**Background**

We sell toys online to families with children from three years up. We want a remote-control car that launches foam discs and can also be held in the hand as a toy launcher. It is driven indoors on dry, hard floors. Products that arrive broken, need assembly or lose pieces come back to us, so the car must arrive ready to play.

**Goals**

- Drive at 0.8 m/s or more, and turn on the spot.
- Carry at least 12 discs and launch at least one a second.
- Change from car to hand launcher without tools and with nothing taken off. The front wheels must leave the space under the muzzle, and each state must hold itself.
- For use in the hand, the transmitter attaches to the car, one way round only. Its housing will be designed to suit the car.

**Constraints**

- Volume: 100,000 a year.
- Size: within 370 x 200 x 220 mm as a car.
- Mass: 1 kg at most, without the transmitter.
- Discs: our refill disc, soft foam, 32 mm in diameter, 4 mm thick, 0.3 g.
- Disc energy: below 0.08 J.
- Battery: our 3.7 V, 600 mAh lithium-ion pack, 15 mm in diameter and 53 mm long, rated 6 A, with an XT30 plug. It is charged outside the car. Reaching it must take a tool, and the opening must leave no loose small parts.
- Strength: a child's push or pull of 50 N on a wheel, on the muzzle or on whatever moves in the change-over, and a 90 N lift where the car is carried.
- Cost: US$12 ex works, without transmitter and charger.

---

**What the brief asks in numbers**

At 0.8 m/s a 110 mm wheel turns at 139 rpm. My mass budget is 720 g. A sum over the pieces comes nearer 820 g, so I size the drives for 8 N of weight. The heaviest loads come from the child: 50 N sideways at a tyre is 50 x 55 = 2,750 N mm at the axle.

Twelve discs in a row would be 12 x 32 = 384 mm, longer than the permitted car. They have to be stacked. Sixteen make a stack of 64 mm and keep the car 199 mm high.

**Choosing how it steers, shoots and changes over**

| Question | Chosen | Alternative | Why it loses |
|---|---|---|---|
| Steering | Two driven rear wheels at different speeds | Servo and steered front wheels | Needs a servo, tie rod and pivots, with wires across the moving front end |
| Launching | One roller against a fixed rubber rail | Two rollers | A second motor and its switch; a disc leaving at 18 m/s carries 0.05 J |
| Change-over | Front chassis swings down 90° | Front end that comes off | A loose piece to lose |
| Feed | Crank in a cross slot, driving both ways | Cam and return spring | One more part, and a jam can beat the spring |
| Gears | Moulded in our own cases | Bought metal gearboxes | The cost aim; the tooth loads are small |

The cost aim decides the steering and the gears. It also makes me use one gear case, with its lid and gears, on both sides.

**Turning on the spot**

The front rims are hard and slide sideways. About a third of the weight, 2.7 N, rests on them. The wheelbase is 195 mm and the treads are 139 mm apart. At a friction of 0.3, each rear wheel needs 2.7 x 0.3 x 195/139 x 55 = 62 N mm, before tyre scrub. At 0.5 it needs 104 N mm.

Each wheel has a 260 motor of 13,500 rpm and three spur stages: 10:46, 10:46 and 12:42, or 74:1. With 0.9 efficiency a stage:

- rated torque: 1.5 x 74 x 0.73 = 81 N mm
- torque at the 1.33 A current limit: 136 N mm
- free speed: 180 rpm, or 1.04 m/s

The two fast stages have module 0.4, which fits more ratio into the case. The slow stage has module 0.5 for its higher tooth load.

The 5 mm steel axle runs in plastic bores in case and lid. A 50 N side push bends it with 2,750 / (π x 5³/32) = 224 MPa, below the 300 MPa or so at which cold-drawn low-carbon steel yields.

**Throwing a soft disc gently**

A 16 mm roller runs at about 21,500 rpm, so its rim moves at 18 m/s. The gap to the rail is 30.2 mm and squeezes the disc by 1.8 mm. The disc rolls along the rail and leaves at no more than half the rim speed, 9 m/s. With its spin it carries ½ x 0.3 g x 9² x 1.5 = 0.018 J. The motor's armature is the flywheel: at 6 g and 13 mm it stores about 0.3 J.

The channel is 5 mm high, so two discs can't enter together. A pawl travels 28 mm and pushes the lowest disc until its centre is 1.7 mm past the nip line. The feed motor drives the crank through 140:1, at 91 rpm or 1.5 strokes a second. At its current limit it gives 93 N mm, which is 93/14 = 6.7 N on the pusher in mid-stroke. A loose weight follows the stack down to the last disc.

**A front end that swings and stays**

The chassis hangs on a 4.5 mm steel pin, 114 mm behind the front axle. In car form the ground pushes the front wheels up, and a block on the beam bears on the launcher's belly, so the weight holds it shut. Folded, the front wheels hang under the waist, clear of the muzzle.

Two sprung plungers hold both states. Each spring presses with about 7.8 N. A 5 mm round nose in a 4 mm seat needs 1.33 times that sideways, so the pair holds 2 x 7.8 x 1.33 x 11 = 228 N mm without friction. The chassis weighs about 130 g. Even with all of that at the front axle, it pulls with only 145 N mm when the car is lifted.

**Shells that carry the child's loads**

Launcher and body are each two halves, joined along the centre plane by tapping screws and a lapped seam. Black bands tie launcher to body. The muzzle hangs by a 2.6 mm flange trapped behind the launcher's front wall. The handle's front end is trapped too, and its rear eye hangs on a pillar of the body.

The rear wheels are pressed onto the drives for good. I estimate up to 830 N for this. A hollow pillar in each body half, on the axle's line, takes it: 830 / 25 mm² = 33 MPa for a moment, where ABS bears about 40. The real force has to be measured on the first presses.

On the tail, a springy tongue each side clicks into the transmitter, and uneven rails refuse it upside down.

**What each piece is made of**

At 100,000 a year, nearly every made piece is injection-moulded. That asks for even walls of 1.6 to 1.8 mm in the shells, about 1° of draft, thin ribs and cored bosses.

| Pieces | Material | Process |
|---|---|---|
| Body, launcher, muzzle, handle, chassis, bands, latch blocks, magazine | ABS | Injection moulding |
| Arm covers, front rims and cones, wheel cores, rings and caps | ABS | Injection moulding |
| Launch floor, channel cover, battery box and door, motor clamps, detent caps | ABS | Injection moulding |
| Front arms, gear cases, feed case, lids | PA6 | Injection moulding |
| Gears, crank, pusher, plungers, follower | Acetal | Injection moulding |
| Treads | TPE | Injection moulding |
| Roller, rail | TPU | Injection moulding |
| Axles, stub pins, hinge pin | Steel C10C | Cold heading, nickel plating |
| Detent springs | Spring steel | Coiling |
| Discs | Foam | Die cutting |
| Receiver board | FR4 | Etching and soldering |

Bought: four brushed motors and their capacitors, battery, slide switch, aerial, connectors, gear pins, screws, retaining washers and inserts.

**Power and leads**

The controller limits wheels and roller to 1.33 A each and the feed to 0.67 A: 4.7 A in all, under the pack's 6 A. The motor plugs have two, three and four poles, so none fits another's socket. The launcher's leads lie in slots of the right half, clear of the seam. No wire crosses the hinge.

**Building it and opening it again**

1. Fit motors, pinions and gears, and close the gear cases.
2. Fit the roller's motor, roller, rail and cover to the launch floor, screw the feed unit under it, and add the magazine.
3. Join each side's launcher half, band, body half, drive unit and detent.
4. Lay launcher, muzzle, handle and battery box in the right side, plug in the leads, and close with the left.
5. Fit the chassis. Then, one side after the other, fit the front wheel with its arm and press on the rear wheel.
6. Load discs and battery.

For repair, each drive stays with its body half. With the left wheel's cap off, a driver should reach the body screw behind that wheel, but its hole is 43 mm from the axle and the screw 37.4 mm: the hole must move in by 5.6 mm. The cap's own screws face the body across about 40 mm, so they need a short angled driver.

**Check against the brief**

- Size: met, 330 x 180 x 199 mm.
- Mass: met by estimate, 720 to 820 g; to be weighed.
- Speed: met by calculation, 1.04 m/s free at 3.7 V and 0.92 at 3.3 V. At 0.8 m/s and 3.3 V the wheels still push with 2 x 39/55 = 1.4 N, well above the rolling drag on a hard floor.
- Turning on the spot: to be tested. High friction passes the rated torque but not the limit. Each tread must then grip with 1.9 N under 2.7 N, a friction of at least 0.7; if it slips, it needs a softer TPE.
- Discs: met, 16.
- Launch rate: met by calculation, 1.5 a second, or 1.3 at 3.3 V, both unloaded; at one a second the pusher still has 4.2 N. Feeding is to be tested.
- Disc energy: met by calculation, 0.024 J with a fresh 4.2 V cell. Even at full rim speed it would be about 0.06 J, under the 0.08.
- Change-over: met for space, loose pieces and tools, as 228/114 = 2 N at the front axle, plus friction, frees the detents. Holding is met by calculation at rest; swings in the hand are to be tested, with stiffer springs if it lets go. Safety for fingers is missed, as told below.
- Transmitter: one way round, met on the car's side if the socket follows the tail's rails; the click force is to be tested.
- Battery: met; two captive M3 screws hold the door.
- 50 N and 90 N loads: to be tested through the whole structure. A lasting sideways pull on a front arm is the weakest case I know of: bending and creep of its 4.5 mm tail must be worked out first. So must the body's wall at the folded form's stop, which already takes the 356 N reckoned below.
- 100,000 a year: met by the choice of processes. Even at a minute a shot, a one-cavity mould needs only 1,667 hours, or 3,333 for a piece that each car has twice.
- Arriving ready to play: nothing to assemble, with discs and battery loaded. Packing has to be designed and drop-tested.
- Cost: not costed; pieces and assembly have yet to be priced against US$12. Two-wheel steering, one roller, moulded gears and shared drive parts serve it.

Trade-offs I accept: the rear wheels can't be taken off undamaged, and the feed has no position switch, so the pusher may stop in mid-stroke.

The block that closes on the launcher's belly can catch a finger, which I don't accept in a toy for three-year-olds. Behind the block, beam and belly shut to 3.4 mm, and I want 12 mm there. Before release, the stop for the car form must move to where no finger gets, and beam and belly must leave room for a finger when shut. This has to be worked out:

- The stop: inside the chassis's sides, next to the stop for the folded form, it would sit 16 mm from the hinge. A 50 N push at the front axle then loads it with 50 x 114/16 = 356 N, shared by two sides, against 50 x 114/64 = 89 N on the block. The body's 1.8 mm wall must be made to bear that.
- The beam: its top must come down by about 9 mm under the belly. The arms' screws need the height at its ends, but a dip in the middle alone would lock the mould's core in those ends.
- The upper chassis screw: it sits in the block and needs a new place.
- The latch blocks: they stand 5.5 mm out from the bands, and the top edges of the chassis's sides shut to about 2 mm below them, which can catch a finger too. For 12 mm they must end about 10 mm higher, and their lower pegs need a new place.

The result is to be tried with a child-sized test finger. The model has none of these changes yet.

design.py (build123d, millimetres) builds the pieces and their assembly, and ends with product, the parts list, where each made piece names the folder of its shop programs. Part 1 of 3:

FILE: design.py
"""Radio-controlled foam disc launcher car: skid-steered rear drive, folding front chassis, roller launcher with a crank feed."""

import functools
import math

from build123d import *


# ---------------------------------------------------------------- sizes
# Moulding
WALL = 1.8  # main shells
THIN = 1.6  # covers and small shells
RIB = 1.3
DRAFT = 1
RIB_DRAFT = 0.6
EDGE = 1.2  # outside edges
LAP = 1.5  # depth of the lapped seam
SKIN = 0.95  # ribs and bosses end this far under the outside
ENGRAVE = 0.6  # panel lines
LEFT, RIGHT = 1, -1

# Tapping screws 2.6
SCREW_D, SCREW_HEAD, SCREW_HEAD_H = 2.6, 4.9, 2.16
PILOT, CLEAR, BOSS, WELL, PILLAR = 2.05, 2.8, 5.2, 5.4, 7.8
CORE_OUT = 2.6  # tall bosses are hollowed from behind
SEAT = 2  # plastic under a screw's head
GRIP = 8  # depth of a pilot hole

# Wheels; in the car's own frame x runs from the front axle to the tail, and -y is its left
WHEELBASE = 195
FRONT_R, FRONT_Y, FRONT_W, FRONT_HUB_END = 36, 64.5, 7.4, 8.3
FRONT_HUB_R, SPOKES, RIM_CROWN, CONE_DISH, CONE_EDGE = 8, 5, 3.5, 1.5, 0.4
STUB_D, STUB_L, STUB_HEAD = 3, 15, [(2.5, 0), (2.5, 0.7), (2, 1.3), (1, 1.6), (0, 1.6)]
REAR_R, REAR_Y = 55, 60.5
FLANGE_R, FLANGE_T, DRUM_R, TREAD_W, TREAD_RIBS = 53.5, 2.5, 51.8, 13, 60
TREAD_STRETCH, TREAD_KEYS, TREAD_KEY_W, TREAD_KEY_H, TREAD_KEY_END = 0.6, 6, 3, 0.6, 12.5
RING_R, RING_BORE_R, RING_T = 53.2, 47.5, 3
CAP_PROFILE = [(49.8, 0), (49, 2.5), (38, 7.4), (23, 11)]  # radius, height
CAP_TURN = 10
SCALLOP_AT, SCALLOP_R, SCALLOP_FLOOR = 50, 32, 3.5
VENT = [(21, -13), (55, -13), (55, 13), (21, 13)]
VENT_FLOOR, VENT_RIB_Y = 5, 4.7
VENT_BAR_X = 36
CAP_SCREWS, SERVICE_HOLE = [(31, 18.5), (31, -18.5), (-36, 0)], (0, -43)

# Launcher: u along the barrel, w above the disc plane; sections are (half-width, w)
BARREL_Z, PITCH = 129, 7
HOUSING_SIDE = [(-6, 22), (-6, -17.5), (19, -62), (48, -62), (84, -11), (84, 22)]
HOUSING_SECTION = [(0, 16.3), (14, 16), (26, 10), (31, 3), (36, -15), (36, -30), (34, -43), (26, -56.5), (0, -57)]
CHEEK_SIDE = [(4, 11), (3, -15), (11.5, -32), (13.5, -45), (61, -45), (88, -7), (112, -7), (112, 18.3)]
CHEEK_SECTION = [(0, 22), (10, 20.5), (26.5, 12.5), (33.5, 5), (38.5, -14), (38.5, -29), (37.3, -40.5), (33, -48), (0, -49)]
BORDER_SIDE, BORDER_STEP = [(-4.3, 9.5), (-4, -17.5), (10.2, -43), (22, -43), (22, 9.5)], 1.2  # the cheek's stepped front edge
RIDGE_SIDE, RIDGE_Y = [(-5, 8), (-5, 19.5), (-2, 22.5), (40, 22.5), (51, 14.5), (51, 8)], 8
RIDGE_TABS, TAB_Y = [[(19, 21), (19, 24.3), (35, 24.3), (35, 21)], [(36.5, 21), (36.5, 24.3), (39.5, 24.3), (40.5, 21)]], 4
CHIN_W, CHIN_R, CHIN_U, CHIN_SLOT, CHIN_BEVEL = -41.5, 11.5, -9.5, 8, 1.6
SEAM_U = 98  # where launcher and body meet under the band
WAIST_SIDE = [(62, -2), (105, -2), (105, -21.3), (SEAM_U, -23.6), (SEAM_U, -69), (83, -69), (91, -59), (83, -48), (82, -42), (62, -36)]
WAIST_Y = 28
KEEL_SIDE, KEEL_Y = [(42, -27), (97, -27), (97, -68), (64, -68), (64, -56), (42, -56)], 22
KEEL_SLOT = [(68, -58), (86, -58), (87, -60.5), (83.5, -64), (68, -64)]
GILL, GILL_PITCH, GILL_DEPTH = [(8.5, -14.5), (12.5, -13), (21, -29), (21, -32.5), (17, -34), (17, -29.5)], 11, 0.8
HOUSING_SCREWS = [(0.5, 11.3), (26, -51), (100.5, 6), (65, -51)]
BAND_SIDE = [(89, -7.6), (105, -7.6), (105, -16), (109.8, -20), (109.8, -55), (107, -69), (83, -69), (91, -59), (83, -48), (82, -42), (67.3, -37.5)]
BAND_SCREWS_FRONT, BAND_SCREWS_REAR, BAND_BOSS_H = [(91, -23), (91, -42)], [(104.2, -33), (104.2, -56)], 6
BAND_T = 2
LATCH_SIDE, LATCH_H = [(92, -22), (102, -15), (106, -16), (106, -49), (103, -49), (91.5, -44)], 5.5
LATCH_DIP = [(90, -28), (100, -28), (100, -39), (90, -39)]
LATCH_PEGS, PEG_D = [(100, -23), (100, -43.5)], 2.6

# Muzzle
MUZZLE_R, MUZZLE_FRONT, MUZZLE_BACK = 20.6, -38, -6.1
MOUTH_U, MOUTH_TOP, MOUTH_BOTTOM, SLOT_TOP, SLOT_BOTTOM, SLOT_Y = -30, 10, -11, 4, -5, 17.2
NECK_Y, NECK_FLANGE, NECK_END = 19, -3.9, -1.3
NECK_FLANGE_Y, NECK_FLANGE_W = 21.5, (-10, 7.2)  # runs all round the neck, behind the housing's wall
SIGHT = [(-36.5, 19.5), (-28.5, 35), (-25, 35), (-25.3, 31), (-17.5, 19.5)]
SIGHT_Y, SIGHT_SLOT, SIGHT_FLARE = 2.5, (-29, -25.5, 21.5, 27), 25
LUG_SIDE, LUG_Y = [(-29.5, -14), (-29.5, -25.5), (-27, -28), (-22, -28), (-19, -25.5), (-19, -14)], 9.4
RAIL_SIDE, RAIL_Y = [(-24, -16), (-24, -26.3), (-3, -26.3), (-6.5, -19), (-6.5, -16)], 6
MUZZLE_WINDOW_U, MUZZLE_WINDOW_L, MUZZLE_WINDOW_H = -19.5, 13, 5.6
MUZZLE_SCREW = (-15, -14)

# Magazine and discs
DISC_D, DISC_T, DISCS = 32, 4, 16
STACK_U, MAGAZINE_BORE, MAGAZINE_D, MAGAZINE_TOP = 70, 33.2, 39.2, 76
WINDOW_FOOT, WINDOW_W = 24, 14
TRACK_W, TRACK_THROAT = 3.4, 2.4  # the follower's slot in the rear wall
FINGER_W, FINGER_L, FINGER_SLIT = 1.5, 11, 0.8  # two springy fingers make the slot's throat
FOLLOWER_D, FOLLOWER_H, FOLLOWER_NOSE_D, FOLLOWER_LOWEST = 32.8, 12, 30.6, 1.4  # it ends below the last disc's top
SHOE_NECK, SHOE_W, SHOE_X, SHOE_T, SHOE_H, THUMB_X = 3, 9, 18.9, 1.8, 19, 23.5
PAWL_WAY_W, PAWL_WAY_H = 8, 2.5

# Rear body (x, z)
BODY_Y, FLOOR_Z, DECK_Y = 31, 24, 25
BODY_BACK = [(247, 124), (264, 108), (266, 100), (266, 32), (258, FLOOR_Z)]
SHOULDER_AT, SHOULDER_SLOPE, SHOULDER_H = (140, 100), 4.7, 18
STEP_U = 110.5  # the body narrows to the waist here
POST_SIDE = [(228, 114), (204, 144.3), (211.2, 146.7), (239, 114)]
POST_SECTION = [(13.3, 155), (23, 107)]
DOCK_SIDE, DOCK_Y = [(260, 70), (287, 68), (290, 65), (290, 49), (287, 46), (260, 45)], 12
# The transmitter's socket is 0.15 larger a side than tail and rails, with a 30 degree mouth and a 5.2 hole for each nose; uneven rails refuse it upside down
DOCK_RAILS, DOCK_LATCH = [48.6, 63.7], (283.5, 57)
TONGUE_ROOT, TONGUE_W, TONGUE_SLIT, DOCK_NOSE_D, DOCK_NOSE_H = 267, 8.4, 1.2, 4.8, 1.1
BODY_SCREWS = [(240, 115), (104, 33.5), (256, 43), (256, 88), (158, 30.5)]
STRUT = (WHEELBASE, REAR_R)  # a pillar across the body backs the gear cases while the axles are pressed home
BODY_RIBS, BODY_RIB_Y, WIRE_GUIDE = [[(140, 58), (140, 125)], [(226, 54), (226, 125)], [(140, 91), (226, 91)]], 25, (140, 53)
PANEL_LINES = [
    [(112, 88), (138, 91.5), (188, 102)],
    [(138, 91.5), (140, 88), (192, 98), (188, 102)],
    [(111, 83), (138, 85), (192, 95)],
    [(138, 60), (137.5, 79.5), (194, 89.5)],
]
LOUVRES, LOUVRE_L = [(123.5, 78.5), (123.5, 73.5)], 17
DIAL_AT, DIAL_D = (145, 72), 11
TRIANGLE = [(205, 111), (241, 119.5), (251, 112)]

# Handle (x, z)
HANDLE_SIDE = [(107.2, 118.2), (213, 156), (247, 124.3), (233.3, 121.5), (211.5, 147.1), (106.3, 111.3)]
HANDLE_PLAN = [(90, 12), (183, 12), (195, 16), (214, 16), (252, 22.5)]  # x, half-width
GRIP_PAD, GRIP_PAD_Y = [(139, 128.7), (189, 146.5), (190.8, 141.2), (140.7, 124.1)], 14.5
HANDLE_BEVELS = [(38, 84, 10.2, 33), (90, 102, 13, 20)]  # from, to along the grip, half-width of its top there, slope
HANDLE_SCREW = (212.3, 151)
EYE_D, EYE_NECK, EYE_Y, HANDLE_FLANGE_Y = 12.2, 9.6, 4, 15

# Folding chassis (x, z)
HINGE, HINGE_D, HINGE_L, FOLD = (114, 43), 4.5, 80, 90
DETENT_R, SEAT_D = 11, 8
# The fold's stop lies inside the wing's rim, where no finger gets: (radius, across) about the hinge, at STOP_ANGLE
FOLD_STOP, STOP_ANGLE, STOP_Y = [(14.3, 0), (17.7, 0), (17.7, 7), (14.3, 7)], 105, 35.6
STOP_BAR = [(12.5, 0), (20.8, 0), (19.5, -3), (12.5, -3)]
BEAM_SIDE, BEAM_Y = [(41, 52), (62, 49.5), (62, 23), (41, 24)], 73
BEAM_TIP = [(59, 49), (42, 26.5)]  # the beam's end is cut back to this line
WING_SIDE = [(55, 47.5), (63.5, 47.5), (73, 59.5), (78, 68), (128, 64), (136, 51), (132, 25), (121, 19.5), (104, 19.5), (55, 25.8)]
WING_Y, WING_RIM_Y = 45, 32.5  # under 5 between the rim and the body's waist
WING_LINE = [(66, 46.5), (76, 57.5), (80.5, 63), (126, 59.4)]
BEAM_PANEL, BEAM_PANEL_T = [(0, 37.5), (40, 37.5), (30, 51), (0, 51.3)], 1  # half-width, z
WING_SECTION = [(WING_Y - 6, 75), (WING_Y, 56), (WING_Y, 10)]
STOP_BLOCK, STOP_BLOCK_Y = [(42.7, 44), (43.3, 63.5), (46.5, 66.8), (54, 65.9), (54, 44)], 14
BUMPER_AT, BUMPER_ANGLE, BUMPER_T, BUMPER_LAND = (43, 30.8), 226, 4.2, 16.7
BUMPER_PLAN = [(0, 0), (0, 71), (4, 71), (17.5, 38), (18.5, 18), (18.7, 0)]  # reach, half-width
BUMPER_WINDOW = [(6.5, 0), (7, 48), (13, 33), (14, 14), (14.2, 0)]
CHASSIS_SCREWS = [(48.6, 58), (55.6, 35.5)]

# Front arms, about the front axle
ARM_PITCH, COVER_R, COVER_H = 8, 32, 8
COVER_NOSE = [(-15, 18), (-34.3, 18), (-37, 4.5), (-31.5, -9.5), (-23, -20), (-15, -20)]
COVER_TAIL = [(18, 20.5), (56.5, 21.7), (59, 20), (52, 5), (27, -10), (18, -10)]
COVER_DOME = [(30, 8), (21.5, 9.6), (21, 10.1), (16.5, 10.3), (16, 10.8)]  # radius, height
FRAME_L, FRAME_W, FRAME_H, FRAME_RIB_END, COVER_HOLE = 21, 11.4, 12.4, 29, 8.8
NOSE_SCREW, TAIL_SCREW = (-25, 4), (45, 13.7)
ARM_SIDE = [(-31.5, 15.5), (-34.3, 4.5), (-28.5, -8), (-8, -12), (26.5, -8), (50.3, 6.3), (56.4, 19.6), (20, 18.6)]
ARM_T, ARM_TAIL, ARM_STEP, COVER_TUBE = 4.5, 24, 48, 4.2
ARM_SEATS, COVER_SEATS = (4.6, 2.8), (2, 3)  # at the nose and the tail screw
BEAM_SCREW, ARM_PEG, ARM_PEG_D, ARM_PEG_L = (51.3, 17), (44.3, 6), 3.2, 4

# Gears
MODULE, SHIFT, BACKLASH = 0.5, 0.3, 0.08
PINION_Z, WHEEL_Z, LAST_PINION_Z, OUTPUT_Z = 10, 36, 12, 42
FINE_MODULE, FINE_WHEEL_Z = 0.4, 46  # the two fast stages of each wheel's drive
FACE, LAYER, FIRST_LAYER, OUTPUT_HUB, END_PLAY = 3, 4, 3, 9.5, 0.2
PIN_D, PIN_L, PIN_Z, RUNNING, SLIP, PRESS = 2, 20, 1, 0.1, 0.05, 0.04
PIN_BOSS, SLIM_BOSS = 4, 3.3  # slim where the next wheel passes it
BOSS_FLAT = 0.6  # from the pin's axis: the drive's slim boss is cut open toward the first wheel, and still wraps its pin
PINION_AT, PINION_L = 2.5, 6
PLATE = 2  # floors and lids of the mechanism
LIP_W, LIP_H = 1, 1.5  # a lip on each lid centres it in its case

# 130 motors of roller and feed, and 260 motors of the wheels
MOTOR_D, MOTOR_FLATS, MOTOR_L, MOTOR_CAP, MOTOR_TABS, MOTOR_TAB_X = 20.1, 15.1, 25, 5, 3, 6.6
MOTOR_SHAFT, MOTOR_SHAFT_L, MOTOR_BOSS, MOTOR_BOSS_H = 2, 9, 6.1, 1.6
CLAMP_SCREWS = [(0, 10.7), (0, -10.7)]
ARMATURE_D, ARMATURE_L = 13, 8
DRIVE_MOTOR_D, DRIVE_MOTOR_L, DRIVE_MOTOR_SCREWS, M2 = 23.8, 27, [(0, 8.5), (0, -8.5)], 2
VOLTS, MESH_EFFICIENCY = 3.7, 0.9
# rpm and amps without load, amps and N m at stall, N m rated
DRIVE_WINDING, LAUNCH_WINDING, FEED_WINDING = (13500, 0.19, 3.9, 0.0082, 0.0015), (22000, 0.3, 5, 0.0063, 0.0009), (13000, 0.2, 1.9, 0.0037, 0.0007)
BRIDGE_OHMS, SENSE_VOLTS, SENSE_OHMS, FEED_SENSE_OHMS = 0.1, 0.2, 0.15, 0.3  # each motor's current is chopped at SENSE_VOLTS on its resistor

# Trailing gear case, about the rear axle
CASE_SLOPE, CASE_R, CASE_NOSE, CASE_TAIL, CASE_H, CASE_WALL = 24, 15, -30.5, 7, 26, 1.5
CASE_FACET = 17  # its nose falls away toward the wheel
DRIVE_TRAIN = (195, 142, 198)  # directions from the axle to the motor
CASE_CLOSING, CASE_MOUNTING = [(-23, -11.3), (15.5, 7)], [(-11.5, 11.2), (15.5, -7)]
AXLE_D, AXLE_L, AXLE_HEX, AXLE_HEAD, HUB_Z = 5, 38, 8, 3, -1
GEAR_SPIGOT_D, GEAR_SPIGOT_L, LID_BEARING = 7.2, 1.5, 4.5  # the spigot holds the output gear in line until the axle comes

# Launch floor and feed (u, y)
FLOOR_W, CHANNEL_H, CHANNEL_Y, FLOOR_Y = -4, 5, 16.8, 25
FLOOR_FRONT, FLOOR_BACK, FLOOR_TABS, FLOOR_TAB_L = -0.8, 103.5, [21, 76], 8
FEED_CASE = [(53, -23.8), (80, -23.8), (93.5, -12), (93.5, 14), (62, 14), (53, 2)]
NIP_U, NIP_GAP, ROLLER_D = 45, 30.2, 16
RAIL_FACE, RAIL_T, RAIL_L, RAIL_GAP = -15.6, 2.4, 20, 27  # the disc rolls along this rubber rail
RIM_H, ROLLER_GAP, ROLLER_GRIP = 3.8, 0.6, 0.2
COVER_SCREWS = [(12, 20.3), (12, -20.3), (84, 20.3), (84, -20.3)]
PILOT_RIM_H, PILOT_RIM_GAP, FUNNEL_D = 3, 5, 35
THROW, CRANK_R, CRANK_PIN, CRANK_JOURNAL, CRANK_HEX, CRANK_STUB = 14, 16.5, 4, 8, 4.6, 2.5
CRANK_GEAR_Z, HEX_DEPTH = 14.7, 5.4
PUSHER_Y, PAWL_W, PAWL_U, PAWL_END, PAWL_TOP = 18.5, 3.6, 87.3, 101, 1.2
PUSHER_L, PUSHER_W, CRANK_W = 22.5, -6.2, -8.6
FEED_TRAIN = (300, 188, 60)  # crank to first pin, first pin to second pin, first pin to motor
FEED_LID_W, FEED_H = -11, 19.2
FEED_SCREWS, EAR_T = [(46.5, -14), (90.5, -21.7), (72, 21.7)], 2.6

# Plungers of the fold detent
PLUNGER_D, PLUNGER_FLANGE, PLUNGER_FLANGE_L, PLUNGER_NOSE, PLUNGER_STEM = 5, 7, 3, 4, 5.2
PLUNGER_FLAT = 0.5  # sinks the stub of the gate into the sliding flange
DETENT_GAP, DETENT_HOLE, SPRING_D, SPRING_WIRE = 0.4, 4, 6.5, 0.7
DETENT_SPRING_FREE, DETENT_SPRING_COILS = 22.5, 8
DETENT_CAP_Y, DETENT_CAP_L, DETENT_CAP_ANGLE = 8, 7, -60

# Battery box and receiver (about the box's middle)
BOX_X, BOX_Z, BOX_L, BOX_W, HATCH_L = 210, 26.4, 84, 51.4, 77
BAY_L, BAY_W, BAY_H, BAY_Y = 66, 24, 17, -4.5
DOOR_SCREWS, DOOR_T, DOOR_SCREW_L, DOOR_FLOAT = [(-20, 12.2), (20, -21)], 2.2, 12, 5.2  # a screw's washer has DOOR_FLOAT to travel with it
M3, M3_CLEAR, INSERT_D, INSERT_L, KEEPER_D, KEEPER_T = 3, 3.4, 4, 5, 6, 0.5
PACK_D, PACK_L, PACK_X, PACK_Y, PACK_Z = 15, 53, 3, -8, 7.6  # protected 14500 cell
XT30_W, XT30_H, XT30_PITCH, XT30_MALE_L, XT30_FEMALE_L, XT30_NOSE = 5.2, 10.2, 5, 13, 7, 5.5
XT30_AT = (-13, 4.2, 5.7)  # where the pair meets; it lies beside the cell and lifts out of the bay on its leads
BATTERY_PADS, BATTERY_HOLE, BATTERY_WIRE_D = [(24.4, 4.2), (29, 4.2)], 1.2, 1.6
SWITCH_AT, SWITCH_L, SWITCH_W, SWITCH_H, SWITCH_TRAVEL, SWITCH_PITCH = (0, 16.5), 12.7, 6.9, 8, 4, 4.7
BOARD_L, BOARD_W, BOARD_T, BOARD_Z, BOARD_HOLE, SWITCH_HOLE = 66, 46, 1.6, 20.6, 2.7, 1.6
BOARD_SCREWS = [(x, y) for x in (-28, 28) for y in (-19.5, 19.5)]
SOCKET_END, SOCKET_SIDES, SOCKET_TALL, SOCKET_PITCH, SOCKET_HOLE, PLUG_OUT = 1.95, (-2.8, 1.7), 6, 2, 0.75, 2  # JST PH; its body is off its pins' centre
MOTOR_SOCKETS = [((-27, -12), 2), ((-27, -3.5), 3), ((-27, 9), 4)]  # left drive, right drive, launcher: no plug fits another's socket
AERIAL_AT, AERIAL_HOLE, AERIAL_L = (29.5, -4), 0.7, 31  # a quarter wave at 2.4 GHz
WIRE_D, WIRE_WAY_W, WIRE_SLOT_W, WIRE_SLOT_Y = 1.1, -62, 2, 8.5


# ---------------------------------------------------------------- sizes that follow
def tan(angle):
    return math.tan(math.radians(angle))


def toward(point, length, angle):
    return point[0] + length * math.cos(math.radians(angle)), point[1] + length * math.sin(math.radians(angle))


def turned(point, origin, angle):
    return toward(toward(origin, point[0], angle), point[1], angle + 90)


def on_car(u, w):
    """A place on the launcher, as (x, z) of the car."""
    return turned((u, w), (0, BARREL_Z), -PITCH)


def on_launcher(x, z):
    return turned((x, z - BARREL_Z), (0, 0), PITCH)


def on_body(point, side):
    """A place on the gear case of that side, as (x, z) of the car."""
    return turned((point[0], side * point[1]), (WHEELBASE, REAR_R), -CASE_SLOPE)


def centres(pinion, wheel, module=MODULE):
    return module * (pinion + wheel) / 2


def poles(count):
    return [SOCKET_PITCH * ((count - 1) / 2 - k) for k in range(count)]


BODY_SIDE = [on_car(SEAM_U + 0.1, -24), *BODY_BACK, (94, FLOOR_Z), on_car(SEAM_U + 0.1, -86)]
DETENT_AT = toward(HINGE, DETENT_R, 0)
FOLDED_SEAT = toward(HINGE, DETENT_R, -FOLD)
SECOND_PIN = toward((0, 0), centres(LAST_PINION_Z, OUTPUT_Z), DRIVE_TRAIN[0])
FIRST_PIN = toward(SECOND_PIN, centres(PINION_Z, FINE_WHEEL_Z, FINE_MODULE), DRIVE_TRAIN[1])
DRIVE_MOTOR = toward(FIRST_PIN, centres(PINION_Z, FINE_WHEEL_Z, FINE_MODULE), DRIVE_TRAIN[2])
DRIVE_MOTOR_TURN = DRIVE_TRAIN[2] - 180
CRANK = (STACK_U, 0)
FEED_PIN = toward(CRANK, centres(LAST_PINION_Z, WHEEL_Z), FEED_TRAIN[0])
FEED_PIN_2 = toward(FEED_PIN, centres(PINION_Z, WHEEL_Z), FEED_TRAIN[1])
FEED_MOTOR = toward(FEED_PIN, centres(PINION_Z, WHEEL_Z), FEED_TRAIN[2])
ROLLER = (NIP_U, RAIL_FACE + NIP_GAP + ROLLER_D / 2)
CLUSTER_H = 2 * LAYER - END_PLAY
DRUM_H = FLANGE_T + TREAD_W
FEED_W = FEED_LID_W - FEED_H
HUB_END = FLANGE_T + TREAD_W - 1 - AXLE_HEAD
AXLE_SHANK = [(0, -AXLE_L), (AXLE_D / 2 - 0.4, -AXLE_L), (AXLE_D / 2, 0.7 - AXLE_L), (AXLE_D / 2, -0.25), (AXLE_D / 2 + 0.25, 0)]
AXLE_KNURL = [FIRST_LAYER + 2 * LAYER + z - (REAR_Y - BODY_Y + HUB_END) for z in (GEAR_SPIGOT_L + 0.5, OUTPUT_HUB - 0.5)]
STUB_PROFILE = [(0, -STUB_L), (STUB_D / 2 - 0.3, -STUB_L), (STUB_D / 2, 0.5 - STUB_L), (STUB_D / 2, -0.2), (STUB_D / 2 + 0.2, 0), *STUB_HEAD]
STUB_KNURL = (0.5 - STUB_L, 6 - STUB_L)
HINGE_PROFILE = [(0, -HINGE_L / 2), (HINGE_D / 2 - 0.4, -HINGE_L / 2), (HINGE_D / 2, 0.7 - HINGE_L / 2), (HINGE_D / 2, HINGE_L / 2 - 0.7), (HINGE_D / 2 - 0.4, HINGE_L / 2), (0, HINGE_L / 2)]
HINGE_KNURL = (0.7 - HINGE_L / 2, -BODY_Y - 1.5)
CASE_BOSS = REAR_Y - BODY_Y + HUB_Z - 0.2
TAIL_ON_BEAM, SCREW_ON_BEAM, PEG_ON_BEAM = (turned(p, (0, FRONT_R), -ARM_PITCH) for p in (TAIL_SCREW, BEAM_SCREW, ARM_PEG))
BEAM_BACK = BEAM_SIDE[1][0] + 0.1
COVER_W = FLOOR_W + PLATE + CHANNEL_H
MAGAZINE_H = MAGAZINE_TOP - COVER_W - PLATE
MAGAZINE_FLARE = MAGAZINE_H * tan(RIB_DRAFT)
DETENT_Y = BODY_Y + DETENT_GAP + PLUNGER_D / 2 - math.sqrt(PLUNGER_D**2 - DETENT_HOLE**2) / 2 - PLUNGER_NOSE
DETENT_SPRING_L = DETENT_Y - PLUNGER_FLANGE_L - DETENT_CAP_Y
DETENT_CAP_SCREW = toward(DETENT_AT, DETENT_CAP_L, DETENT_CAP_ANGLE)
SHOE_FOOT = COVER_W + PLATE - FOLLOWER_LOWEST
CRANK_HUB = CRANK_W - FEED_W - CRANK_GEAR_Z


# ---------------------------------------------------------------- sketches and features
def set_in(points, inset):
    """The corners of a polygon whose sides have moved in by inset; a side that shrinks to nothing drops out."""
    sides = [(Vector(a), (Vector(b) - Vector(a)).normalized()) for a, b in zip(points, [*points[1:], points[0]])]
    hand = math.copysign(1, sum(Vector(a).cross(Vector(b)).Z for a, b in zip(points, [*points[1:], points[0]])))
    sides = [(at + Vector(-way.Y, way.X) * hand * inset, way) for at, way in sides]
    while True:
        corners = [p + u * ((q - p).cross(v).Z / u.cross(v).Z) for (p, u), (q, v) in zip([sides[-1], *sides], sides)]
        lengths = [(b - a).dot(way) for a, b, (_, way) in zip(corners, [*corners[1:], corners[0]], sides)]
        if min(lengths) > 0.8:
            return [(p.X, p.Y) for p in corners]
        del sides[lengths.index(min(lengths))]


def outline(points, inset=0, radius=0):
    """A polygon, set in by inset, with corners of that radius."""
    with BuildSketch() as shape:
        Polygon(*(set_in(points, inset) if inset else points), align=None)
        if radius:
            fillet(shape.vertices(), radius)
    return shape.sketch


def oblong(x0, x1, y0, y1, radius=0):
    return outline([(x0, y0), (x1, y0), (x1, y1), (x0, y1)], radius=radius)


def rounds(points, d):
    with BuildSketch() as shape:
        with Locations(*points):
            Circle(d / 2)
    return shape.sketch


def stroke(points, width):
    """A line of that width through the points, with round ends."""
    with BuildSketch() as shape:
        for a, b in zip(points, points[1:]):
            SlotCenterPoint(((a[0] + b[0]) / 2, (a[1] + b[1]) / 2), b, width)
    return shape.sketch


def prism(sketch, z0, z1, angle=DRAFT, mode=Mode.ADD):
    """The sketch drawn from z0 to z1, narrowing by the draft angle on its way."""
    base = Plane(origin=(0, 0, z0), z_dir=(0, 0, z1 - z0))
    solids = []
    for face in sketch.faces():
        with BuildPart() as one:
            extrude(face.moved(Pos(0, 0, z0)), abs(z1 - z0), dir=base.z_dir)
            if angle:
                draft([f for f in one.faces() if f.bounding_box().size.Z > 0.01], base, angle)
        solids += one.solids()
    return add(solids, mode=mode)


def rib(sketch, tip, root, mode=Mode.ADD):
    """A rib or a pocket: the sketch is its size at the tip, and it widens toward the root."""
    return prism(sketch, tip, root, -RIB_DRAFT, mode)


def boss(points, d, tip, root, mode=Mode.ADD):
    return rib(rounds(points, d), tip, root, mode)


def bore(points, d, z0, z1, lead=0):
    """Straight holes from z0 to z1, with a lead-in at z0."""
    prism(rounds(points, d), z0, z1, 0, Mode.SUBTRACT)
    if lead:
        prism(rounds(points, d + 2 * lead), z0, z0 + math.copysign(lead, z1 - z0), 45, Mode.SUBTRACT)


def pilots(points, z0, z1):
    """Holes for tapping screws, which narrow from their lead-in at z0."""
    prism(rounds(points, PILOT), z0, z1, RIB_DRAFT, Mode.SUBTRACT)
    prism(rounds(points, PILOT + 0.6), z0, z0 + math.copysign(0.4, z1 - z0), 45, Mode.SUBTRACT)


def turn(profile, mode=Mode.ADD, radius=0):
    """A (radius, z) outline revolved about z."""
    return revolve(outline(profile, radius=radius).rotate(Axis.X, 90), Axis.Z, mode=mode)


def trim_to_section(section, inset):
    """Keeps what lies inside a cross-section of (half-width, height) points, mirrored about the parting."""
    both = [(-z, y) for z, y in section] + [(z, y) for z, y in section[::-1] if z]
    extrude(Plane.ZY * outline(both, inset), 400, both=True, mode=Mode.INTERSECT)


def soften(part, radius, crease=8):
    """Rounds the sharp edges, but not those on the parting; shallow creases stay."""
    normals = {}
    for face in part.faces():
        for edge in face.edges():
            normals.setdefault(edge, []).append(face.normal_at(edge @ 0.5))
    fillet([e for e, n in normals.items() if e.bounding_box().max.Z > 0.01 and n[0].get_angle(n[-1]) > crease], radius)


@functools.cache
def _lump(side, half_width, inset, section, edge):
    with BuildPart() as lump:
        prism(outline(side, inset), 0, half_width - inset)
        if section:
            trim_to_section(section, inset)
        if edge and not inset:
            soften(lump, edge)
    return lump.part


def lump(side, half_width, inset, section=(), edge=EDGE):
    """Half of a faceted form: its side view drawn out from the parting, and cut to its cross-section."""
    return _lump(tuple(side), half_width, inset, tuple(section), edge)


def handed(part, side):
    """The half for the right is the mirror image of the one drawn."""
    with BuildPart() as piece:
        add(part)
        if side == RIGHT:
            mirror(about=Plane.XY, mode=Mode.REPLACE)
    return piece.part


# ---------------------------------------------------------------- outer forms; inset 0 is the skin, inset WALL the room inside
@functools.cache
def chin_form(inset):
    with BuildPart() as chin:
        with Locations((10, CHIN_W)):
            Cylinder(CHIN_R - inset, 60, rotation=(0, 90, 0))
        prism(oblong(CHIN_U + inset, 20, CHIN_W - 20, CHIN_W + 20), 0, 20, 3, Mode.INTERSECT)
        if not inset:
            chamfer([e for e in chin.faces().sort_by(Axis.X)[0].edges() if e.geom_type != GeomType.LINE], CHIN_BEVEL)
    return chin.part


@functools.cache
def launcher_form(inset):
    with BuildPart() as form:
        add(lump(HOUSING_SIDE, 45, inset, HOUSING_SECTION))
        add(lump(BORDER_SIDE, 45, inset, [(max(y - BORDER_STEP, 0), w) for y, w in CHEEK_SECTION], 0.8))
        add(lump(CHEEK_SIDE, 45, inset, CHEEK_SECTION, 1.6))
        add(lump(RIDGE_SIDE, RIDGE_Y, inset))
        add(lump(WAIST_SIDE, WAIST_Y, inset, edge=0))
        add(lump(KEEL_SIDE, KEEL_Y, inset, edge=0))
        add(chin_form(inset))
    return form.part


@functools.cache
def body_form(inset):
    shoulder = Plane(origin=(*SHOULDER_AT, 0), x_dir=(0, 0, 1), z_dir=(-1, -tan(SHOULDER_SLOPE), 0))
    with BuildSketch(shoulder) as section:
        with BuildLine():
            RadiusArc((BODY_Y, -SHOULDER_H), (DECK_Y, 0), -(SHOULDER_H**2 + (BODY_Y - DECK_Y) ** 2) / (2 * (BODY_Y - DECK_Y)))
            Polyline((DECK_Y, 0), (DECK_Y, 40), (-10, 40), (-10, -110), (BODY_Y, -110), (BODY_Y, -SHOULDER_H))
        make_face()
        if inset:
            offset(amount=-inset, kind=Kind.INTERSECTION)
    with BuildPart() as form:
        prism(outline(BODY_SIDE, inset), 0, BODY_Y + 5)
        extrude(section.sketch, 200, both=True, mode=Mode.INTERSECT)
        if not inset:
            soften(form, EDGE)
        prism(outline([on_car(u, w) for u, w in ((80, 0), (STEP_U + inset, 0), (STEP_U + inset, -110), (80, -110))]), WAIST_Y - inset, BODY_Y + 1, -20, Mode.SUBTRACT)
        add(lump(POST_SIDE, 30, inset, POST_SECTION))
        add(lump(DOCK_SIDE, DOCK_Y, inset))
    return form.part


@functools.cache
def handle_form(inset):
    plan = [*HANDLE_PLAN, (HANDLE_PLAN[-1][0], -10), (HANDLE_PLAN[0][0], -10)]
    with BuildSketch() as side:
        add(outline(HANDLE_SIDE, inset))
        fillet(side.vertices().sort_by(Axis.Y)[-1], 7 - inset)
    with BuildPart() as form:
        prism(side.sketch, 0, 30)
        extrude(outline(plan, inset).rotate(Axis.X, 90), 200, both=True, mode=Mode.INTERSECT)
        if not inset:
            fillet([e for e in form.edges() if e.bounding_box().min.Z > 10 and e.bounding_box().size.X > 3], 1)
            add(lump(GRIP_PAD, GRIP_PAD_Y, 0, edge=0.8))
            along = Vector(HANDLE_SIDE[1]) - Vector(HANDLE_SIDE[0])
            for start, end, y, slope in HANDLE_BEVELS:
                across_grip = Plane(origin=Vector(HANDLE_SIDE[0]) + along.normalized() * start, x_dir=(0, 0, 1), z_dir=-along)
                extrude(across_grip * outline([(y - 1, tan(slope)), (y + 8, -8 * tan(slope)), (y + 8, tan(slope))]), start - end, mode=Mode.SUBTRACT)
    return form.part


@functools.cache
def muzzle_form(inset):
    with BuildPart() as form:
        Cylinder(MUZZLE_R - inset, 120, rotation=(0, 90, 0))
        prism(oblong(MUZZLE_FRONT - 8 * bool(inset), MUZZLE_BACK - inset, -30, 30), 0, 30, mode=Mode.INTERSECT)
        if not inset:
            fillet([e for e in form.edges() if e.geom_type != GeomType.LINE], 0.5)
        add(lump(LUG_SIDE, LUG_Y, inset, edge=0.6))
        add(lump(RAIL_SIDE, RAIL_Y, inset, edge=0.6))
    return form.part


def bumper_plate(plan):
    """A plan of (reach, half-width) points, as thick as the bumper and in its sloping plane."""
    with BuildPart() as plate:
        prism(oblong(-5, 30, -BUMPER_T / 2, BUMPER_T / 2), 0, BEAM_Y, RIB_DRAFT)
        extrude(outline(plan).rotate(Axis.X, 90), BUMPER_T, both=True, mode=Mode.INTERSECT)
    return plate.part.moved(Location((*BUMPER_AT, 0), BUMPER_ANGLE))


@functools.cache
def chassis_form(inset):
    a, b, c = Vector(*BEAM_TIP[0], BEAM_Y), Vector(*BEAM_TIP[1], BEAM_Y), Vector(*BEAM_SIDE[2], WING_Y + 3)
    with BuildPart() as beam:
        prism(outline(BEAM_SIDE, inset), 0, BEAM_Y - inset, RIB_DRAFT)
        split(bisect_by=Plane(origin=a, z_dir=(b - a).cross(c - a)).offset(-inset), keep=Keep.BOTTOM)
        if not inset:
            soften(beam, 0.8)
    with BuildPart() as form:
        add(lump(WING_SIDE, 55, inset, WING_SECTION))
        if inset == WALL:  # the beam keeps its rear wall, and stays a closed box
            rib(oblong(0, BEAM_BACK, 0, 80), 0, WING_Y, Mode.SUBTRACT)
        add(beam.part)
        add(lump(STOP_BLOCK, STOP_BLOCK_Y, inset, edge=0.8))
    return form.part


@functools.cache
def cover_form(inset):
    dome = [(r - inset, h - inset) for r, h in (COVER_DOME[::4] if inset else COVER_DOME)]
    with BuildSketch() as plan:
        Circle(COVER_R - inset)
        add(outline(COVER_NOSE, inset))
        add(outline(COVER_TAIL, inset))
    with BuildPart() as form:
        prism(plan.sketch, 0, COVER_H - inset)
        if not inset:
            fillet(form.faces().sort_by(Axis.Z)[-1].edges(), 0.8)
        turn([(0, dome[0][1]), *dome, (0, dome[-1][1])])
    return form.part


@functools.cache
def cap_form(inset):
    profile = [(r - inset * (k < 2), h - inset * (k > 0) * (0.7 if k == 1 else 1)) for k, (r, h) in enumerate(CAP_PROFILE)]
    if not inset:
        profile.insert(1, (CAP_PROFILE[0][0] - 0.02, 1))  # a land for the gate
    with BuildPart() as form:
        turn([(0, 0), *profile, (0, profile[-1][1])])
        prism(rounds([(0, SCALLOP_AT), (0, -SCALLOP_AT)], 2 * SCALLOP_R + 1.2 * inset), SCALLOP_FLOOR - inset, 15, -28, Mode.SUBTRACT)
        prism(outline(VENT, -inset), VENT_FLOOR - inset, 15, -5, Mode.SUBTRACT)
    return form.part


@functools.cache
def case_form(inset):
    with BuildPart() as form:
        prism(stroke([(CASE_NOSE, 0), (CASE_TAIL, 0)], 2 * (CASE_R - inset)), PLATE, CASE_H - inset, RIB_DRAFT)
        for side in (LEFT, RIGHT):
            up = Vector(*toward((0, 0), 1, side * (90 + CASE_SLOPE)))
            facet = Plane(origin=Vector(CASE_NOSE, 0, PLATE + 1) + up * CASE_R, z_dir=up + Vector(0, 0, tan(CASE_FACET)))
            split(bisect_by=facet.offset(-inset), keep=Keep.BOTTOM)
        if not inset:
            fillet(form.faces().sort_by(Axis.Z)[-1].edges(), EDGE)
    return form.part


@functools.cache
def latch_form(inset):
    z = WAIST_Y + BAND_T
    with BuildPart() as form:
        prism(outline(LATCH_SIDE, inset), z, z + LATCH_H - inset, 6)
        if not inset:
            fillet([e for e in form.edges() if e.bounding_box().max.Z > z + 1], 1)
        prism(outline(LATCH_DIP, -inset), z + LATCH_H - 1.5 - inset, z + LATCH_H + 1, -6, Mode.SUBTRACT)
    return form.part


# ---------------------------------------------------------------- features that the shells share
def pillars(points, top):
    boss(points, PILLAR, 0, top)


def tie(at, angle, d, z0, z1):
    """Joins a boss that stands close to a wall fully to it, so that no slit is left between them."""
    rib(Location(at, angle) * oblong(0, d + 1, 0.1 - d / 2, d / 2 - 0.1), z0, z1)


def tied_pillar(at, angle, side, top):
    """On the right, where the screw grips, it ends in a slim boss."""
    start = 0 if side == LEFT else GRIP
    boss([at], BOSS, 0, top)
    boss([at], PILLAR, start, top)
    tie(at, angle, PILLAR, start, top)


def screw_wells(points, side, top):
    """The screw enters by a well in the left half, and cuts its thread in the right."""
    if side == LEFT:
        boss(points, WELL, SEAT, top, Mode.SUBTRACT)
        bore(points, CLEAR, -LAP, SEAT)
    else:
        boss(points, WELL, GRIP + 1.5, top, Mode.SUBTRACT)
        pilots(points, 0, GRIP)


def lapped_seam(room, side):
    """A lip on the right half enters a rebate in the left."""
    rim = Sketch([room.faces().sort_by(Axis.Z)[0]])
    with BuildSketch() as ring:
        add(rim)
        offset(amount=0.8 if side == LEFT else 0.65, kind=Kind.INTERSECTION)
        add(offset(rim, amount=-0.1, kind=Kind.INTERSECTION, mode=Mode.PRIVATE) if side == LEFT else rim, mode=Mode.SUBTRACT)
    if side == LEFT:
        prism(ring.sketch, 0, LAP, 0, Mode.SUBTRACT)
    else:
        prism(ring.sketch, 0, 0.2 - LAP, 0)


def band_sockets(points):
    boss(points, WELL + 2 * RIB, WAIST_Y - BAND_BOSS_H - SEAT, WAIST_Y)


def band_socket_holes(points):
    boss(points, WELL, WAIST_Y - BAND_BOSS_H, WAIST_Y + 1, Mode.SUBTRACT)
    bore(points, CLEAR, WAIST_Y - BAND_BOSS_H - SEAT, WAIST_Y - BAND_BOSS_H)


def wire_slot(at, angle):
    """The leads lie at the bottom of it in the right half, clear of the seam."""
    with BuildPart() as slot:
        prism(oblong(-3.5, 3.5, -WIRE_SLOT_W / 2, WIRE_SLOT_W / 2), WIRE_SLOT_Y, -WALL, -RIB_DRAFT)
        fillet(slot.faces().sort_by(Axis.Z)[-1].edges().filter_by(Axis.X), 0.9)
    return slot.part.moved(Location(at, angle))


def motor_cradle(place):
    """Two cheeks hold the can by its flats, and two bosses carry the clamp; the motor hangs below the plate."""
    with BuildPart() as cradle:
        boss(CLAMP_SCREWS, BOSS, -MOTOR_L, 0)
        for y in (MOTOR_FLATS / 2 + 0.15, -MOTOR_FLATS / 2 - 0.15 - RIB):
            rib(oblong(-4, 4, y, y + RIB), -8, 0)
        pilots(CLAMP_SCREWS, -MOTOR_L, GRIP - MOTOR_L)
    with BuildPart() as holes:
        prism(rounds([(0, 0)], MOTOR_BOSS + 0.1), 0, PLATE, 0)
        boss(CLAMP_SCREWS, CORE_OUT, GRIP + RIB - MOTOR_L, PLATE)
    add(cradle.part.moved(place))
    add(holes.part.moved(place), mode=Mode.SUBTRACT)


# ---------------------------------------------------------------- launcher housing
@functools.cache
def launcher_notches(side):
    strap = [on_launcher(*p) for p in (HANDLE_SIDE[0], toward(HANDLE_SIDE[0], 12, 19.7), toward(HANDLE_SIDE[-1], 12, 18.8), HANDLE_SIDE[-1])]
    with BuildPart() as notches:
        prism(oblong(-12, NECK_FLANGE + 0.7, SLOT_BOTTOM - THIN - 0.15, SLOT_TOP + THIN + 0.15), -WALL, NECK_Y + 0.15)  # muzzle
        prism(outline(strap, -0.15), -WALL, HANDLE_PLAN[0][1] + 0.15)  # handle
        prism(oblong(CHIN_U - 2, CHIN_U + 0.9, CHIN_W - 0.7, CHIN_W + 0.7), -WALL, CHIN_SLOT)
        with Locations((STACK_U, 18)):
            Cylinder(MAGAZINE_D / 2 + 0.1, 17, rotation=(90, 0, 0))
        prism(oblong(STACK_U, STACK_U + SHOE_X + SHOE_T + MAGAZINE_FLARE + 0.9, 11, 24), -WALL, SHOE_W / 2 + 1)  # follower's shoe
        if side == RIGHT:
            add(wire_slot((SEAM_U - 1, WIRE_WAY_W), 0))
    return notches.part


def launcher_half(side):
    with BuildPart() as fittings:
        tied_pillar(HOUSING_SCREWS[0], 180, side, 40)
        tied_pillar(HOUSING_SCREWS[1], 270, side, 40)
        pillars(HOUSING_SCREWS[2:], 40)
        band_sockets(BAND_SCREWS_FRONT)
        for u in FLOOR_TABS:  # pockets for the launch floor
            rib(oblong(u - FLOOR_TAB_L / 2 - 1.5, u + FLOOR_TAB_L / 2 + 1.5, FLOOR_W - 1.5, FLOOR_W + PLATE + 1.5), FLOOR_Y + 0.2, 40)
            prism(oblong(u - FLOOR_TAB_L / 2 - 0.15, u + FLOOR_TAB_L / 2 + 0.15, FLOOR_W - 0.12, FLOOR_W + PLATE + 0.12), FLOOR_Y, 40, RIB_DRAFT, Mode.SUBTRACT)
        add(launcher_form(SKIN), mode=Mode.INTERSECT)
    with BuildPart() as gills:
        for k in range(3):
            prism(outline([(u + k * GILL_PITCH, w) for u, w in GILL], radius=0.6), 34, 42, 0)
        add(lump(CHEEK_SIDE, 45, GILL_DEPTH, CHEEK_SECTION), mode=Mode.SUBTRACT)
    with BuildPart() as half:
        add(launcher_form(0))
        for tab in RIDGE_TABS:
            prism(outline(tab), 0, TAB_Y)
        add(gills.part, mode=Mode.SUBTRACT)
        add(launcher_form(WALL), mode=Mode.SUBTRACT)
        add(fittings.part)
        lapped_seam(launcher_form(WALL), side)
        add(launcher_notches(side), mode=Mode.SUBTRACT)
        prism(outline(KEEL_SLOT, radius=0.6), KEEL_Y - WALL - 1, KEEL_Y + 1, 0, Mode.SUBTRACT)
        screw_wells(HOUSING_SCREWS, side, 40)
        band_socket_holes(BAND_SCREWS_FRONT)
    return handed(half.part, side)


def make_launcher_left():
    return launcher_half(LEFT)


def make_launcher_right():
    return launcher_half(RIGHT)


# ---------------------------------------------------------------- rear body
@functools.cache
def body_notches(side):
    x, z = BODY_SCREWS[0]
    with BuildPart() as notches:
        prism(oblong(BOX_X - HATCH_L / 2, BOX_X + HATCH_L / 2, FLOOR_Z - 3, BOX_Z + 0.5), -WALL, BOX_W / 2 + 0.3, RIB_DRAFT)  # hatch
        prism(oblong(x - EYE_NECK / 2 - 0.2, x + EYE_NECK / 2 + 0.2, z + PILLAR / 2 + 0.3, z + 12), -WALL, EYE_Y + 0.2)  # handle's eye
        if side == RIGHT:
            add([wire_slot(on_car(SEAM_U + 1, WIRE_WAY_W), -PITCH), wire_slot(WIRE_GUIDE, 0)])
    return notches.part


@functools.cache
def panel_lines():
    with BuildSketch() as lines:
        for line in PANEL_LINES:
            add(stroke(line, 1))
        with Locations(*LOUVRES):
            RectangleRounded(LOUVRE_L, 2.2, 0.5, rotation=4)
        with Locations(DIAL_AT):
            Circle(DIAL_D / 2)
            Rectangle(DIAL_D + 2, 2.6, rotation=-35, mode=Mode.SUBTRACT)
        add(outline(TRIANGLE, radius=0.5))
    with BuildPart() as grooves:
        prism(lines.sketch, DECK_Y - 2, BODY_Y + 2, 0)
        add(body_form(ENGRAVE), mode=Mode.SUBTRACT)
    return grooves.part


def box_rail(way):
    """An end of the battery box's plate slides into this groove, which widens toward the seam."""
    near, end = HATCH_L / 2 + 0.6, BOX_L / 2 + 0.1
    x = [BOX_X + way * d for d in (near - 1, near, end, end + RIB + 0.3)]
    prism(oblong(x[1], x[3], FLOOR_Z, BOX_Z + PLATE + RIB + 0.5), 0, BODY_Y, -RIB_DRAFT)
    rib(oblong(x[0], x[2], BOX_Z - 0.05, BOX_Z + PLATE + 0.1), BOX_W / 2 + 0.15, 0, Mode.SUBTRACT)


def dock_tongue():
    """A slit frees a springy tongue in the tail's side; its conical nose clicks into the transmitter's socket."""
    (x, z), half = DOCK_LATCH, TONGUE_W / 2
    with BuildSketch() as slit:
        add(oblong(TONGUE_ROOT, x + 3 + TONGUE_SLIT, z - half - TONGUE_SLIT, z + half + TONGUE_SLIT))
        add(oblong(TONGUE_ROOT - 2, x + 3, z - half, z + half, 1), mode=Mode.SUBTRACT)
    prism(slit.sketch, DOCK_Y - WALL, DOCK_Y, 0, Mode.SUBTRACT)
    prism(rounds([DOCK_LATCH], DOCK_NOSE_D), DOCK_Y, DOCK_Y + DOCK_NOSE_H, 45)

def body_half(side):
    band_screws = [on_car(*p) for p in BAND_SCREWS_REAR]
    with BuildPart() as fittings:
        pillars([*BODY_SCREWS[:-1], STRUT], BODY_Y)
        tied_pillar(BODY_SCREWS[-1], 270, side, BODY_Y)
        band_sockets(band_screws)
        boss([HINGE], HINGE_D + 2 * THIN, BODY_Y - 9, BODY_Y)
        boss([DETENT_AT], PLUNGER_FLANGE + 2 * RIB + 0.5, DETENT_CAP_Y, BODY_Y)
        rib(stroke([DETENT_AT, DETENT_CAP_SCREW], BOSS), DETENT_CAP_Y, BODY_Y)
        rib(stroke([HINGE, DETENT_AT], 1.1), BODY_Y - 8.5, BODY_Y)
        rib(stroke([DETENT_CAP_SCREW, (DETENT_CAP_SCREW[0], FLOOR_Z)], 1), DETENT_CAP_Y + 1, BODY_Y)
        for way in (1, -1):
            box_rail(way)
        x, z = BODY_SCREWS[1]
        rib(stroke([(x, FLOOR_Z), (x, z), (x - 18, z)], 1.1), 0, BODY_Y)  # braces the pillar beside the hinge
        for ends in BODY_RIBS:
            rib(stroke(ends, 1.1), BODY_RIB_Y, BODY_Y)
        rib(stroke([(WIRE_GUIDE[0], FLOOR_Z), toward(WIRE_GUIDE, 7, 90)], 0.95), 0, BODY_Y)
        add(body_form(SKIN), mode=Mode.INTERSECT)
    with BuildPart() as half:
        add(body_form(0))
        add(panel_lines(), mode=Mode.SUBTRACT)
        rib(Location(HINGE, STOP_ANGLE) * outline(FOLD_STOP), STOP_Y, BODY_Y - 2.5)
        for z in DOCK_RAILS:
            rib(oblong(BODY_BACK[2][0] - 1, DOCK_SIDE[1][0] - 2, z - 0.8, z + 0.8), DOCK_Y + 2, DOCK_Y - 1)
        add(body_form(WALL), mode=Mode.SUBTRACT)
        add(fittings.part)
        lapped_seam(body_form(WALL), side)
        add(body_notches(side), mode=Mode.SUBTRACT)
        dock_tongue()
        screw_wells(BODY_SCREWS, side, BODY_Y + 1)
        boss([STRUT], WELL, SEAT, BODY_Y + 1, Mode.SUBTRACT)
        band_socket_holes(band_screws)
        bore([HINGE], HINGE_D + 0.3, BODY_Y, BODY_Y - 9, 0.4)
        boss([DETENT_AT], PLUNGER_FLANGE + 0.2, BODY_Y - WALL, DETENT_CAP_Y, Mode.SUBTRACT)
        bore([DETENT_AT], PLUNGER_D + 0.2, BODY_Y - WALL, BODY_Y)
        pilots([DETENT_CAP_SCREW], DETENT_CAP_Y, BODY_Y - WALL - 2)
        bore([on_body(DRIVE_MOTOR, side)], DRIVE_MOTOR_D + 0.6, BODY_Y - WALL - 1, BODY_Y)  # the motor passes here, with a screw's head beside it
        prism(stroke([on_body(p, side) for p in (DRIVE_MOTOR, CASE_CLOSING[0])], SCREW_HEAD + 0.5), BODY_Y - WALL - 1, BODY_Y, 0, Mode.SUBTRACT)
        bore([on_body(CASE_CLOSING[1], side)], SCREW_HEAD + 0.5, BODY_Y - WALL, BODY_Y)
        bore([on_body(p, side) for p in CASE_MOUNTING], CLEAR, BODY_Y - WALL, BODY_Y)
    return handed(half.part, side)


def make_body_left():
    return body_half(LEFT)


def make_body_right():
    return body_half(RIGHT)


# ---------------------------------------------------------------- waist band and latch block
def band(side):
    screws = BAND_SCREWS_FRONT + BAND_SCREWS_REAR
    with BuildPart() as plate:
        prism(outline(BAND_SIDE, radius=0.6), WAIST_Y, WAIST_Y + BAND_T)
        fillet(plate.faces().sort_by(Axis.Z)[-1].edges(), 0.4)
        boss(screws, BOSS, WAIST_Y - BAND_BOSS_H, WAIST_Y)
        pilots(screws, WAIST_Y - BAND_BOSS_H, WAIST_Y + 1)
        bore(LATCH_PEGS, PEG_D + RUNNING, WAIST_Y + BAND_T, WAIST_Y, 0.2)
    return handed(plate.part, side)


def make_band_left():
    return band(LEFT)


def make_band_right():
    return band(RIGHT)


def latch_block(side):
    z = WAIST_Y + BAND_T
    with BuildPart() as block:
        add(latch_form(0))
        add(latch_form(RIB), mode=Mode.SUBTRACT)
        boss(LATCH_PEGS, PEG_D + 0.6, z, z + LATCH_H - 1)
        prism(rounds(LATCH_PEGS, PEG_D), z, z - BAND_T + 0.1, 0)
        chamfer(block.edges().group_by(Axis.Z)[0], 0.25)
    return handed(block.part, side)


def make_latch_block_left():
    return latch_block(LEFT)


def make_latch_block_right():
    return latch_block(RIGHT)


# ---------------------------------------------------------------- handle
def handle_half(side):
    x, z = BODY_SCREWS[0]
    with BuildPart() as fittings:
        pillars([HANDLE_SCREW], 20)
        add(handle_form(SKIN), mode=Mode.INTERSECT)
    with BuildSketch() as eye:  # hangs on a pillar of the body
        add(rounds([(x, z)], EYE_D))
        add(oblong(x - EYE_NECK / 2, x + EYE_NECK / 2, z + 1, z + 9.3))
        add(rounds([(x, z)], PILLAR + 0.25), mode=Mode.SUBTRACT)
    with BuildPart() as half:
        add(handle_form(0))
        prism(eye.sketch, 0, EYE_Y)
        prism(outline([on_car(u, w) for u, w in ((108, -4), (109.6, -4), (109.6, 2), (108, 2))]), HANDLE_PLAN[0][1] - 1.2, HANDLE_FLANGE_Y)  # behind the launcher's wall
        add(handle_form(THIN), mode=Mode.SUBTRACT)
        add(fittings.part)
        screw_wells([HANDLE_SCREW], side, 20)
    return handed(half.part, side)


def make_handle_left():
    return handle_half(LEFT)


def make_handle_right():
    return handle_half(RIGHT)


# ---------------------------------------------------------------- muzzle
@functools.cache
def muzzle_slot():
    with BuildPart() as slot:
        prism(oblong(MUZZLE_BACK - 3, NECK_END + 0.5, SLOT_BOTTOM, SLOT_TOP), 0, SLOT_Y, RIB_DRAFT)
    return slot.part


def muzzle_half(side):
    face, t = MUZZLE_FRONT + 1.2, 1.2
    with BuildPart() as fittings:
        for way, mouth, slot in ((1, MOUTH_TOP, SLOT_TOP + 0.05), (-1, MOUTH_BOTTOM, SLOT_BOTTOM - 0.05)):
            rim = way * (MUZZLE_R + 1)
            front = [(face, rim), (face, mouth), (MOUTH_U, mouth), (MOUTH_U, slot), (MUZZLE_BACK, slot)]
            back = [(MUZZLE_BACK, slot + way * t), (MOUTH_U + t, slot + way * t), (MOUTH_U + t, mouth + way * t), (face + t, mouth + way * t), (face + t, rim)]
            rib(outline(front + back), 0, MUZZLE_R)
        pillars([MUZZLE_SCREW], MUZZLE_R)
        add(muzzle_form(SKIN), mode=Mode.INTERSECT)
    with BuildPart() as grooves:
        for w in (MOUTH_TOP, -MOUTH_TOP):
            prism(stroke([(MUZZLE_FRONT + 4.5, w), (MUZZLE_BACK - 2, w)], 1.2), 10, MUZZLE_R, 0)
        add(muzzle_form(0.5), mode=Mode.SUBTRACT)
    with BuildPart() as half:
        add(muzzle_form(0))
        add(grooves.part, mode=Mode.SUBTRACT)
        prism(outline(SIGHT), 0, SIGHT_Y)
        prism(outline([(u, max(w, MUZZLE_R - 0.4)) for u, w in (SIGHT[0], (-26.5, 34.5), SIGHT[-1])], 1.1), SIGHT_Y - 0.4, SIGHT_Y, 0, Mode.SUBTRACT)
        front, back, foot, top = SIGHT_SLOT
        flare = SIGHT_Y * tan(SIGHT_FLARE)
        extrude(Plane.XZ.offset(-top) * outline([(front, 0), (back, 0), (back + flare, SIGHT_Y), (front - flare, SIGHT_Y)]), top - foot, dir=(0, -1, 0), mode=Mode.SUBTRACT)
        prism(oblong(MUZZLE_BACK - 1, NECK_END - 1, SLOT_BOTTOM - THIN, SLOT_TOP + THIN), 0, NECK_Y)  # neck
        prism(oblong(NECK_FLANGE, NECK_END, *NECK_FLANGE_W), 0, NECK_FLANGE_Y, RIB_DRAFT)
        add(muzzle_form(THIN), mode=Mode.SUBTRACT)
        add(fittings.part)
        add(muzzle_slot(), mode=Mode.SUBTRACT)
        with BuildSketch(Plane.XY.offset(SLOT_Y + 0.5)):
            with Locations((MUZZLE_WINDOW_U, 0), (MUZZLE_FRONT + 5 - MUZZLE_WINDOW_L / 2, 0)):
                RectangleRounded(MUZZLE_WINDOW_L, MUZZLE_WINDOW_H, 2.4)
        extrude(amount=5, mode=Mode.SUBTRACT)
        screw_wells([MUZZLE_SCREW], side, MUZZLE_R)
    return handed(half.part, side)


def make_muzzle_left():
    return muzzle_half(LEFT)


def make_muzzle_right():
    return muzzle_half(RIGHT)


# ---------------------------------------------------------------- magazine
def magazine_window():
    foot, flare = WINDOW_FOOT - COVER_W - PLATE, 1.4
    with BuildSketch(Plane.YZ.offset(-10)) as window:
        Polygon((-WINDOW_W / 2, foot), (WINDOW_W / 2, foot), (WINDOW_W / 2 + flare, MAGAZINE_H + 1), (-WINDOW_W / 2 - flare, MAGAZINE_H + 1), align=None)
        fillet(window.vertices().group_by(Axis.Y)[0], 4)
    with BuildPart() as cut:
        extrude(window.sketch, -12)
    return cut.part


def magazine_bore():
    """It widens downward, so that no disc wedges. The follower runs in a slot at the rear, and clicks past its throat at the top."""
    top, half, throat = MAGAZINE_BORE / 2, TRACK_W / 2, TRACK_THROAT / 2
    track = [(half + MAGAZINE_FLARE * 0.9, 0), (half, MAGAZINE_H - 1.9), (throat, MAGAZINE_H - 1.1)]
    with BuildPart() as room:
        turn([(0, 0), (top + MAGAZINE_FLARE, 0), (top, MAGAZINE_H - 1.1), (0, MAGAZINE_H - 1.1)])
        extrude(Plane.YZ * outline([*track, *((-y, z) for y, z in track[::-1])]), MAGAZINE_D / 2 + 1)
    return room.part


def finger_slits():
    near = TRACK_W / 2 + FINGER_W
    with BuildPart() as slits:
        for side in (LEFT, RIGHT):
            rib(oblong(MAGAZINE_BORE / 2 - 2, MAGAZINE_D / 2 + 1, side * near, side * (near + FINGER_SLIT)), MAGAZINE_H - FINGER_L, MAGAZINE_H)
    return slits.part
